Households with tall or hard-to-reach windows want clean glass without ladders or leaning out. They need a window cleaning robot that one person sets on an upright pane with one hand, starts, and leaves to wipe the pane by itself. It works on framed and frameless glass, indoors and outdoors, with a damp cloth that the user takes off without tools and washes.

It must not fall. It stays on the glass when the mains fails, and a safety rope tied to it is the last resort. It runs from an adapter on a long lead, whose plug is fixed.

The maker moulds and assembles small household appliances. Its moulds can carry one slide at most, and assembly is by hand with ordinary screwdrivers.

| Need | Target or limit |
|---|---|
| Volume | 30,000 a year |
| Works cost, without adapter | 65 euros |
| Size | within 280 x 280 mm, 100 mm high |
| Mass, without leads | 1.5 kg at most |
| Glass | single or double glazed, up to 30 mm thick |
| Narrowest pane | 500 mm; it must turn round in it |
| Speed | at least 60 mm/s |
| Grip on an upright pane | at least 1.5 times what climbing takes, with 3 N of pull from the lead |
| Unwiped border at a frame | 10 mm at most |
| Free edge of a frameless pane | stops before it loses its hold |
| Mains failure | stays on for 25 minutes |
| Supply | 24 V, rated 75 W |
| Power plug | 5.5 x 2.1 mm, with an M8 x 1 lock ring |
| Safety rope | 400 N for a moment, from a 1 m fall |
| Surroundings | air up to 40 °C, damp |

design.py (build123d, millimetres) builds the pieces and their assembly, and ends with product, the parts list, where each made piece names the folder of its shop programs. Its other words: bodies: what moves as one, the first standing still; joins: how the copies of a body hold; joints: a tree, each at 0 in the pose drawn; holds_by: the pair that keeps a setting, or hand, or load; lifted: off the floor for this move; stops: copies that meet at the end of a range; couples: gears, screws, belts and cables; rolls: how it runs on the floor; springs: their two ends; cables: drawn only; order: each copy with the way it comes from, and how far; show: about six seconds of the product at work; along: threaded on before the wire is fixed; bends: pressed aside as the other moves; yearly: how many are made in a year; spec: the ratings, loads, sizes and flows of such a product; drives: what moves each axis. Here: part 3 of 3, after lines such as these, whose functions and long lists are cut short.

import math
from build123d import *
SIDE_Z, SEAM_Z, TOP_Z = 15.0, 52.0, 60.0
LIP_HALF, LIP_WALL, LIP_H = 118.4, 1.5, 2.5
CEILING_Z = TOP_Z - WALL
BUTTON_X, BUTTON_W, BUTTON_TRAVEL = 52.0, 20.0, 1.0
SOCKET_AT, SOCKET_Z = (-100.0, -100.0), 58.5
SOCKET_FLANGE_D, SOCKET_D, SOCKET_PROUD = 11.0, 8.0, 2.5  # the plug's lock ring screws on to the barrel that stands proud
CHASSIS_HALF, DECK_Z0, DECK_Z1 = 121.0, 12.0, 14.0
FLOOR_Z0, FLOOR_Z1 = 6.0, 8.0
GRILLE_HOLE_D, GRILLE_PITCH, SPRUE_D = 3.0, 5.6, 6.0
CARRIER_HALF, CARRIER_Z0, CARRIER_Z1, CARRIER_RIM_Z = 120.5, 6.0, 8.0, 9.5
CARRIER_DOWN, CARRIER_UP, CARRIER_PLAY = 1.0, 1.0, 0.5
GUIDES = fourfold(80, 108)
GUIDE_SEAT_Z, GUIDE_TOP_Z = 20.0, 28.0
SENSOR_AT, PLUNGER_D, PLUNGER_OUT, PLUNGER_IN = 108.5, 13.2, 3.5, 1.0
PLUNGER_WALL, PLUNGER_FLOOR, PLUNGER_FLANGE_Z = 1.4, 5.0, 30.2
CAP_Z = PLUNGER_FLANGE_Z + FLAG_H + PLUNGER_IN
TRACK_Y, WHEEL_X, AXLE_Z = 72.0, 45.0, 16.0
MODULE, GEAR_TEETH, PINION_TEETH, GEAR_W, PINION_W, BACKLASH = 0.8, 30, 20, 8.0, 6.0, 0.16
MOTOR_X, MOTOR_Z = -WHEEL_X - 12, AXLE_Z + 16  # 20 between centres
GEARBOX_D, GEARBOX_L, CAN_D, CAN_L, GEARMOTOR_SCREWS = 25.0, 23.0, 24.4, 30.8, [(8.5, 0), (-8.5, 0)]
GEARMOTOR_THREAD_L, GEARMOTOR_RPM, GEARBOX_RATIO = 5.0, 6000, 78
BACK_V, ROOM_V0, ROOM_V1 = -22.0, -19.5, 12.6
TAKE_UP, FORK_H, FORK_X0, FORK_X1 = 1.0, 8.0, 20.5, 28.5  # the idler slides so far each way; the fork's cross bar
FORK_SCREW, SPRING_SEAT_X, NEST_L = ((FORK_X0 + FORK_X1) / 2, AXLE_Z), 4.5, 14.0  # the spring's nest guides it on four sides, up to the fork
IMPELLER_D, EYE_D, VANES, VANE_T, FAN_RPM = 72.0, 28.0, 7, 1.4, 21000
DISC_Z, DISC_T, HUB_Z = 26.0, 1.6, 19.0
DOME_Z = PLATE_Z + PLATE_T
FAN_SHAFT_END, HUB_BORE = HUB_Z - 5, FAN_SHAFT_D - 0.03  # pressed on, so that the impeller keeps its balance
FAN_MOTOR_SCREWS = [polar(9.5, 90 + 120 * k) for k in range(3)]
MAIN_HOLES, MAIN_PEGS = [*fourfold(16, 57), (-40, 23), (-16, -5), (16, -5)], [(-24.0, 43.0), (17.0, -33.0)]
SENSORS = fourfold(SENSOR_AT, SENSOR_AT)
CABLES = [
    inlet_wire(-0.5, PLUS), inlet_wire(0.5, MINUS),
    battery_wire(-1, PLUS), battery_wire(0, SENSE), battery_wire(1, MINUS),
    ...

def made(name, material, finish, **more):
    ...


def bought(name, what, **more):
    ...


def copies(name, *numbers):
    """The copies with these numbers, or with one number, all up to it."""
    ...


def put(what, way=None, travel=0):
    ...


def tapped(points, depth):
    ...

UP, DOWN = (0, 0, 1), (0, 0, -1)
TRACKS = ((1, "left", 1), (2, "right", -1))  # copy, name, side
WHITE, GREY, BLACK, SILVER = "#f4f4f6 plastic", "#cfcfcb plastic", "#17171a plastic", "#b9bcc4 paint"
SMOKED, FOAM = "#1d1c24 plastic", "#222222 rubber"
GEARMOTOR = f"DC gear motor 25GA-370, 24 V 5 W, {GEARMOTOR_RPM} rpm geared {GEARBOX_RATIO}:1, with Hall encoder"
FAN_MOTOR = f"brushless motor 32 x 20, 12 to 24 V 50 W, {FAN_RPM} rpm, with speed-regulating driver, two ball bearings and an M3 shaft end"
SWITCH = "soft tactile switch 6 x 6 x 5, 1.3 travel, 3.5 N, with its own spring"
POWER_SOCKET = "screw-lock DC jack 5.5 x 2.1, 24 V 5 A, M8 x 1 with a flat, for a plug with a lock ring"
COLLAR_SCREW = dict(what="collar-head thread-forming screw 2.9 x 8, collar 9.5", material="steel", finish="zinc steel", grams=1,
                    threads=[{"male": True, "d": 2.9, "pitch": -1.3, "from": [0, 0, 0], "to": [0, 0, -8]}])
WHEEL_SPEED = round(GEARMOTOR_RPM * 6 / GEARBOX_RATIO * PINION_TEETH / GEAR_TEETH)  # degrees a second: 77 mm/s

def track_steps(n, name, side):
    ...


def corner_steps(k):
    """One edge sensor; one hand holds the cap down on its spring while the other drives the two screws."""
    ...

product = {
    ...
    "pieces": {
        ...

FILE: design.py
        **made("Pad", "felt", "#a9a8ae felt"),  # microfibre on a loop backing, hemmed
        **made("Plunger", "acetal (POM)", BLACK),
        **made("Plunger spring", "stainless steel 304", "stainless steel"),
        **made("Sensor cap", "ABS", BLACK),
        **made("Track housing", "PA6-GF30", "#2c2c2e plastic"),
        **made("Track lid", "PA6-GF30", "#2c2c2e plastic"),
        **made("Gear cover", "PA6-GF30", "#2c2c2e plastic"),
        **made("Idler fork", "PA6-GF30", "#2c2c2e plastic"),
        **made("Belt spring", "stainless steel 304", "stainless steel"),
        **made("Track gasket", "foam", FOAM),
        **made("Track belt", "silicone", "#3a3a3c rubber"),
        **made("Drive wheel", "acetal (POM)", "#ecebe2 plastic"),
        **made("Idler", "acetal (POM)", "#ecebe2 plastic"),
        **made("Wheel flange", "acetal (POM)", "#ecebe2 plastic"),
        **made("Bush", "sintered bronze", "bronze"),
        **made("Pinion", "sintered steel", "blackened steel"),
        **made("Fan gasket", "foam", FOAM),
        **made("Fan mount", "rubber NR", "black rubber"),
        **made("Fan bowl", "PC-ABS", "#4a4c50 plastic"),
        **made("Fan plate", "PBT-GF30", "#4a4c50 plastic"),  # bears the heat of the motor's face
        **made("Fan dome", "PC-ABS", "#4a4c50 plastic"),
        **made("Impeller", "PA6-GF30", "#d9d3bd plastic"),
        **made("Impeller shroud", "PA6-GF30", "#d9d3bd plastic"),
        **made("Battery pad", "foam", FOAM),
        **made("Battery clamp", "ABS", BLACK),
        **made("Pressure tube", "silicone", "#dfe3e3 rubber"),
        **made("Main board", "FR4", "green"),
        **made("Button board", "FR4", "green"),
        **made("Lamp board", "FR4", "green"),
        **made("Gate board", "FR4", "green"),
        **bought("Gearmotor", GEARMOTOR, material="steel", finish="zinc steel", grams=98, threads=tapped(GEARMOTOR_SCREWS, -GEARMOTOR_THREAD_L)),
        **bought("Gearmotor shaft", GEARMOTOR, material="steel", finish="steel", grams=2),
        **bought("Fan motor", FAN_MOTOR, material="steel", finish="zinc steel", grams=62, threads=tapped(FAN_MOTOR_SCREWS, 5)),
        **bought("Fan rotor", FAN_MOTOR, material="steel", finish="steel", grams=18,
                 threads=[{"male": True, "d": 3, "pitch": 0.5, "from": [0, 0, FAN_SHAFT_END - DOME_Z], "to": [0, 0, HUB_Z + 1.5 - DOME_Z]}]),
        **bought("Impeller nut", "ISO10511 M3"),
        **bought("Belt cord", "endless woven aramid band 270 x 15 x 0.4", material="fabric", finish="#c9b24a fabric", grams=1),
        **bought("Battery", "lithium-ion battery pack 14.8 V 650 mAh with protection board and thermistor", material="plastic", finish="#2b5fb0 plastic", grams=75),
        **bought("Speaker", "speaker 45 mm, 8 ohm 1 W", material="steel", finish="blackened steel", grams=9),
        **bought("Switch", SWITCH, material="plastic", finish=BLACK, grams=0.2),
        **bought("Switch stem", SWITCH, material="plastic", finish=BLACK, grams=0.05),
        **bought("Pressure sensor", "ported pressure sensor XGZP6859D, 10 kPa, 3.3 V, I2C", material="plastic", finish=BLACK, grams=0.4),
        **bought("Light gate", "slotted photo-interrupter ITR9608, 20 mA", material="plastic", finish=BLACK, grams=0.6),
        **{f"{name} plug": {"bought": f"JST {kind} crimp plug", "material": "plastic", "finish": "#f1ede0 plastic", "grams": 0.3}
           for name, kind in (("Inlet", "VHR-2N"), ("Battery", "XHP-3"), ("Fan", "XHP-4"), ("Speaker", "PHR-2"), ("Edge", "PHR-3"), ("Signal", "PHR-4"), ("Lamp", "PHR-5"), ("Motor", "PHR-6"))},
        **bought("Power socket", POWER_SOCKET, material="brass", finish="nickel", grams=4,
                 threads=[{"male": True, "d": SOCKET_D, "pitch": 1, "from": [0, 0, TOP_Z + SOCKET_PROUD - SOCKET_Z], "to": [0, 0, -8]}]),  # on both sides of its flange
        **bought("Socket nut", "ISO4035 M8x1"),
        **bought("Axle pin", "ISO2338 4x40", material="stainless steel 304", finish="stainless steel"),
        **bought("Gearmotor screw", "ISO10642 M3x8"),  # these and the fan motor's have a thread-locking patch
        **bought("Fan motor screw", "ISO10642 M3x6"),
        **bought("Cover screw", "TAPPING 2.9x13"),
        **bought("Handle screw", "TAPPING 2.9x16"),
        **bought("Fan screw", **COLLAR_SCREW),
        **bought("Lid screw", "TAPPING 2.9x9.5"),
        **bought("Lug screw", "TAPPING 2.9x9.5"),
        **bought("Clamp screw", "TAPPING 2.9x9.5"),
        **bought("Main board screw", "TAPPING 2.9x9.5"),
        **bought("Button board screw", "TAPPING 2.2x6.5"),
        **bought("Lamp board screw", "TAPPING 2.2x6.5"),
        **bought("Gate board screw", "TAPPING 2.2x6.5"),
        **bought("Sensor screw", "TAPPING 2.2x9.5"),
        **bought("Fork screw", **COLLAR_SCREW),
        **bought("Carrier screw", **COLLAR_SCREW),
    },
    "bodies": {
        "frame": ["Chassis-1"],
        **{f"{name} drive wheel": [f"Drive wheel-{n}", f"Wheel flange-{2 * n - 1}", *copies("Bush", 4 * n - 3, 4 * n - 2)] for n, name, _ in TRACKS},
        **{f"{name} idler": [f"Idler-{n}", f"Wheel flange-{2 * n}", *copies("Bush", 4 * n - 1, 4 * n)] for n, name, _ in TRACKS},
        **{f"{name} pinion": [f"Pinion-{n}", f"Gearmotor shaft-{n}"] for n, name, _ in TRACKS},
        "impeller": ["Fan rotor-1", "Impeller-1", "Impeller shroud-1", "Impeller nut-1"],
        "carrier": ["Pad carrier-1", "Carrier seal-1", "Pad-1", *copies("End hook strip", 2), *copies("Side hook strip", 2), *copies("Carrier screw", 4)],
        **{f"plunger {k}": [f"Plunger-{k}"] for k in range(1, 5)},
        "button": ["Button-1", "Switch stem-1"],
    },
    "joins": [
        ["Handle grip-1", "Handle strap-1", "glue"],  # a bond line of 0.15 on rim and ribs makes one beam of them
        ["Stripe-1", "Top cover-1", "glue"], ["Lamp window-1", "Top cover-1", "glue"], ["Speaker-1", "Top cover-1", "glue"],
        ["Light guide-1", "Chassis-1", "glue"], ["Battery pad-1", "Chassis-1", "glue"], ["Fan gasket-1", "Chassis-1", "glue"],
        *[[gasket, "Chassis-1", "glue"] for gasket in copies("Track gasket", 2)],
        ["Carrier seal-1", "Pad carrier-1", "glue"],
        *[[strip, "Pad carrier-1", "glue"] for strip in copies("End hook strip", 2) + copies("Side hook strip", 2)],
        *[["Pad-1", strip, "sew"] for strip in copies("End hook strip", 2) + copies("Side hook strip", 2)],  # hook and loop, which peels off for washing
        ["Button-1", "Switch stem-1", "rests"],  # the switch's spring presses its stem against the button
        ["Switch-1", "Button board-1", "solder"], ["Pressure sensor-1", "Main board-1", "solder"],
        *[[f"Light gate-{k}", f"Gate board-{k}", "solder"] for k in range(1, 5)],
        ["Pressure tube-1", "Chassis-1", "press"], ["Pressure tube-1", "Pressure sensor-1", "press"], ["Impeller-1", "Fan rotor-1", "press"],
        ["Impeller shroud-1", "Impeller-1", "weld"],  # ultrasonic, on ridges at the vanes' ends that melt away
        *[[f"Track belt-{n}", f"Belt cord-{n}", "overmould"] for n, _, _ in TRACKS],
        *[[f"Wheel flange-{2 * n - 1 + k}", f"{wheel}-{n}", "weld"] for n, _, _ in TRACKS for k, wheel in enumerate(("Drive wheel", "Idler"))],  # ultrasonic
        *[[f"Bush-{4 * n - 3 + k}", f"{wheel}-{n}", "press"] for n, _, _ in TRACKS for k, wheel in enumerate(("Drive wheel", "Drive wheel", "Idler", "Idler"))],
    ],
    "joints": [
        *[{"name": f"{name} {joint}", "type": "hinge", "on": "frame", "moves": f"{name} {body}", "at": [side * x, side * (TRACK_Y + v), z], "axis": [0, 1, 0]}
          for _, name, side in TRACKS
          for joint, body, x, v, z in (("track", "drive wheel", -WHEEL_X, 0, AXLE_Z), ("idler", "idler", WHEEL_X, 0, AXLE_Z), ("gearmotor", "pinion", MOTOR_X, BACK_V, MOTOR_Z))],
        {"name": "fan", "type": "hinge", "on": "frame", "moves": "impeller", "at": [0, 0, DOME_Z], "axis": [0, 0, 1]},
        # Pad and plungers pass below the tracks only off the pane or past its edge
        {"name": "pad float", "type": "slide", "on": "frame", "moves": "carrier", "at": [0, 0, DECK_Z0], "axis": [0, 0, 1], "range": [-CARRIER_DOWN, CARRIER_UP], "lifted": True},
        *[{"name": f"edge {k + 1}", "type": "slide", "on": "frame", "moves": f"plunger {k + 1}", "at": [*SENSORS[k], DECK_Z0], "axis": [0, 0, 1],
           "range": [-PLUNGER_OUT, PLUNGER_IN], "lifted": True} for k in range(4)],
        {"name": "start", "type": "slide", "on": "frame", "moves": "button", "at": [BUTTON_X, 0, CEILING_Z], "axis": [0, 0, 1], "range": [-BUTTON_TRAVEL, 0],
         "holds_by": ["Switch-1", "Switch stem-1"]},
    ],
    "stops": [
        {"joint": "pad float", "at": -CARRIER_DOWN, "between": ["Carrier screw-1", "Chassis-1"]},
        {"joint": "pad float", "at": CARRIER_UP, "between": ["Pad carrier-1", "Chassis-1"]},
        *[{"joint": f"edge {k}", "at": -PLUNGER_OUT, "between": [f"Plunger-{k}", "Chassis-1"]} for k in range(1, 5)],
        *[{"joint": f"edge {k}", "at": PLUNGER_IN, "between": [f"Plunger-{k}", f"Sensor cap-{k}"]} for k in range(1, 5)],
        {"joint": "start", "at": 0, "between": ["Button-1", "Top cover-1"]},
        {"joint": "start", "at": -BUTTON_TRAVEL, "between": ["Switch stem-1", "Switch-1"]},
    ],
    "couples": [
        *[{"follows": f"{name} gearmotor", "drive": f"{name} track", "ratio": -GEAR_TEETH / PINION_TEETH, "between": [f"Pinion-{n}", f"Drive wheel-{n}"]} for n, name, _ in TRACKS],
        *[{"follows": f"{name} idler", "drive": f"{name} track", "between": [f"Idler-{n}", f"Drive wheel-{n}"], "belt": f"Track belt-{n}"} for n, name, _ in TRACKS],
    ],
    "bends": [["Carrier seal-1", "Chassis-1"]],
    "springs": [
        *[{"copy": f"Belt spring-{n}", "from": ["frame", [side * SPRING_SEAT_X, side * TRACK_Y, AXLE_Z]], "to": ["frame", [side * FORK_X0, side * TRACK_Y, AXLE_Z]]} for n, _, side in TRACKS],
        *[{"copy": f"Carrier spring-{k + 1}", "from": ["carrier", [*GUIDES[k], CARRIER_Z1]], "to": ["frame", [*GUIDES[k], GUIDE_SEAT_Z]]} for k in range(4)],
        *[{"copy": f"Plunger spring-{k + 1}", "from": [f"plunger {k + 1}", [*SENSORS[k], PLUNGER_FLOOR]], "to": ["frame", [*SENSORS[k], CAP_Z]]} for k in range(4)],
    ],
    "drives": [
        *[{"joint": f"{name} track", "by": [f"Gearmotor-{n}", f"Gearmotor shaft-{n}"], "rated": 0.4, "peak": 0.5, "speed": WHEEL_SPEED, "brake": False} for n, name, _ in TRACKS],
        {"joint": "fan", "by": ["Fan motor-1", "Fan rotor-1"], "rated": 0.018, "peak": 0.03, "speed": FAN_RPM * 6, "brake": False},
    ],
    # It rolls on the belts round these wheels
    "rolls": {"along": [1, 0, 0], "wheels": [[f"{name} {joint}", f"{wheel}-{n}"] for n, name, _ in TRACKS for joint, wheel in (("track", "Drive wheel"), ("idler", "Idler"))]},
    "cables": CABLES,
    "order": [
        *[step for track in TRACKS for step in track_steps(*track)],
        {"group": "impeller", "steps": [put("Impeller-1"), put("Impeller shroud-1", DOWN, 10)]},
        # The fan core is then spun on its own motor, and balanced to G6.3 (0.06 g mm) by milling the shroud's land
        {"group": "fan core", "steps": [put("Fan plate-1"), put(["Fan motor-1", "Fan rotor-1"], UP, 20), put(copies("Fan motor screw", 3), DOWN, 20), put("@impeller", DOWN, 20),
                                       put("Impeller nut-1", DOWN, 10)]},
        {"group": "main board", "steps": [put("Main board-1"), put("Pressure sensor-1", DOWN, 10), put("Pressure tube-1", DOWN, 10)]},
        {"group": "button board", "steps": [put("Button board-1"), put(["Switch-1", "Switch stem-1"], UP, 10)]},
        *[{"group": f"gate board {k}", "steps": [put(f"Gate board-{k}"), put(f"Light gate-{k}", UP, 15)]} for k in range(1, 5)],
        {"group": "carrier", "steps": [put("Pad carrier-1"), put("Carrier seal-1", UP, 20), put(copies("Carrier spring", 4), UP, 20)]},
        {"group": "handle", "steps": [put("Handle strap-1"), put("Handle grip-1", DOWN, 30)]},
        {"group": "cover", "steps": [
            put("Top cover-1"), put("@handle", UP, 10), put(copies("Handle screw", 4), DOWN, 30),
            put(["Stripe-1", "Lamp window-1"], UP, 5), put("Power socket-1", UP, 20), put("Socket nut-1", DOWN, 15), put("Speaker-1", DOWN, 15),
            put("Button-1", DOWN, 15), put("@button board", DOWN, 15), put(copies("Button board screw", 3), DOWN, 10),
            put("Lamp board-1", DOWN, 15), put(copies("Lamp board screw", 2), DOWN, 10), put(["Signal plug-2", "Lamp plug-2"], (0, -1, 0), 6)]},
        put("Chassis-1"),
        put([*copies("Track gasket", 2), "Fan gasket-1", "Battery pad-1", "Light guide-1", *copies("Fan mount", 4)], UP, 45),
        put("@left track", UP, 50), put("@right track", UP, 50), put(copies("Lug screw", 8), UP, 40),
        put("Fan bowl-1", UP, 40), put("@fan core", UP, 40), put("Fan dome-1", UP, 30), put(copies("Fan mount", 5, 6, 7, 8), UP, 25), put(copies("Fan screw", 4), UP, 40),
        *[step for k in range(1, 5) for step in corner_steps(k)],
        put("@carrier", DOWN, 30), put(copies("Carrier screw", 4), UP, 30),
        put("@main board", UP, 45), put(copies("Main board screw", len(MAIN_HOLES)), UP, 40),
        put(["Fan plug-1", *copies("Motor plug", 2), *copies("Edge plug", 8)], UP, 15),
        put("Battery-1", UP, 35), put("Battery clamp-1", UP, 30), put(copies("Clamp screw", 2), UP, 35), put("Battery plug-1", UP, 15),
        put("Side wall-1", UP, 60), put(["Inlet plug-1", "Speaker plug-1", "Signal plug-1", "Lamp plug-1"], UP, 15),
        put("@cover", UP, 25), put(copies("Cover screw", 6), DOWN, 60),
        put(copies("End hook strip", 2), DOWN, 10), put(copies("Side hook strip", 2), DOWN, 10), put("Pad-1", DOWN, 10),
    ],
    "show": [
        {"move": {"start": -BUTTON_TRAVEL}, "seconds": 0.3},
        {"move": {"start": 0}, "light": True, "seconds": 0.3},
        {"move": {"fan": 720, "pad float": 0.5}, "seconds": 0.8},
        {"move": {"fan": 3600, "roll": 270, "pad float": 0}, "seconds": 2, "steady": True},
        {"move": {"fan": 4320, "edge 1": -PLUNGER_OUT, "edge 4": -PLUNGER_OUT}, "seconds": 0.5, "steady": True},
        {"move": {"fan": 5040, "edge 1": 0, "edge 4": 0, "roll": 225}, "seconds": 0.5, "steady": True},
        {"move": {"fan": 7560, "roll": 0}, "seconds": 1.7, "steady": True},
    ],
    "spec": {
        "size": [250, 250, None],
        "grams": 1350, "volts": 24, "watts": 75,
        "mates": [["Power socket-1", "M8x1"]],  # the plug's lock ring
        # The safety rope round the handle stops a fall of 1 m with 400 N for a moment: some 22 MPa in the handle, which yields at about 55. Pulling the robot off the pane takes 120 N
        "loads": [{"on": "Handle grip-1", "newtons": 400, "way": [0, 0, 1]}],
        "flows": [{"of": "air", "bar": 0.025, "in": [0.8 * GRILLE_PITCH, 0.8 * GRILLE_PITCH, FLOOR_Z0 + 1], "out": [30, -LIP_HALF + 0.5, SEAM_Z + LIP_H + 1.1], "bore": 2}],
    },
}
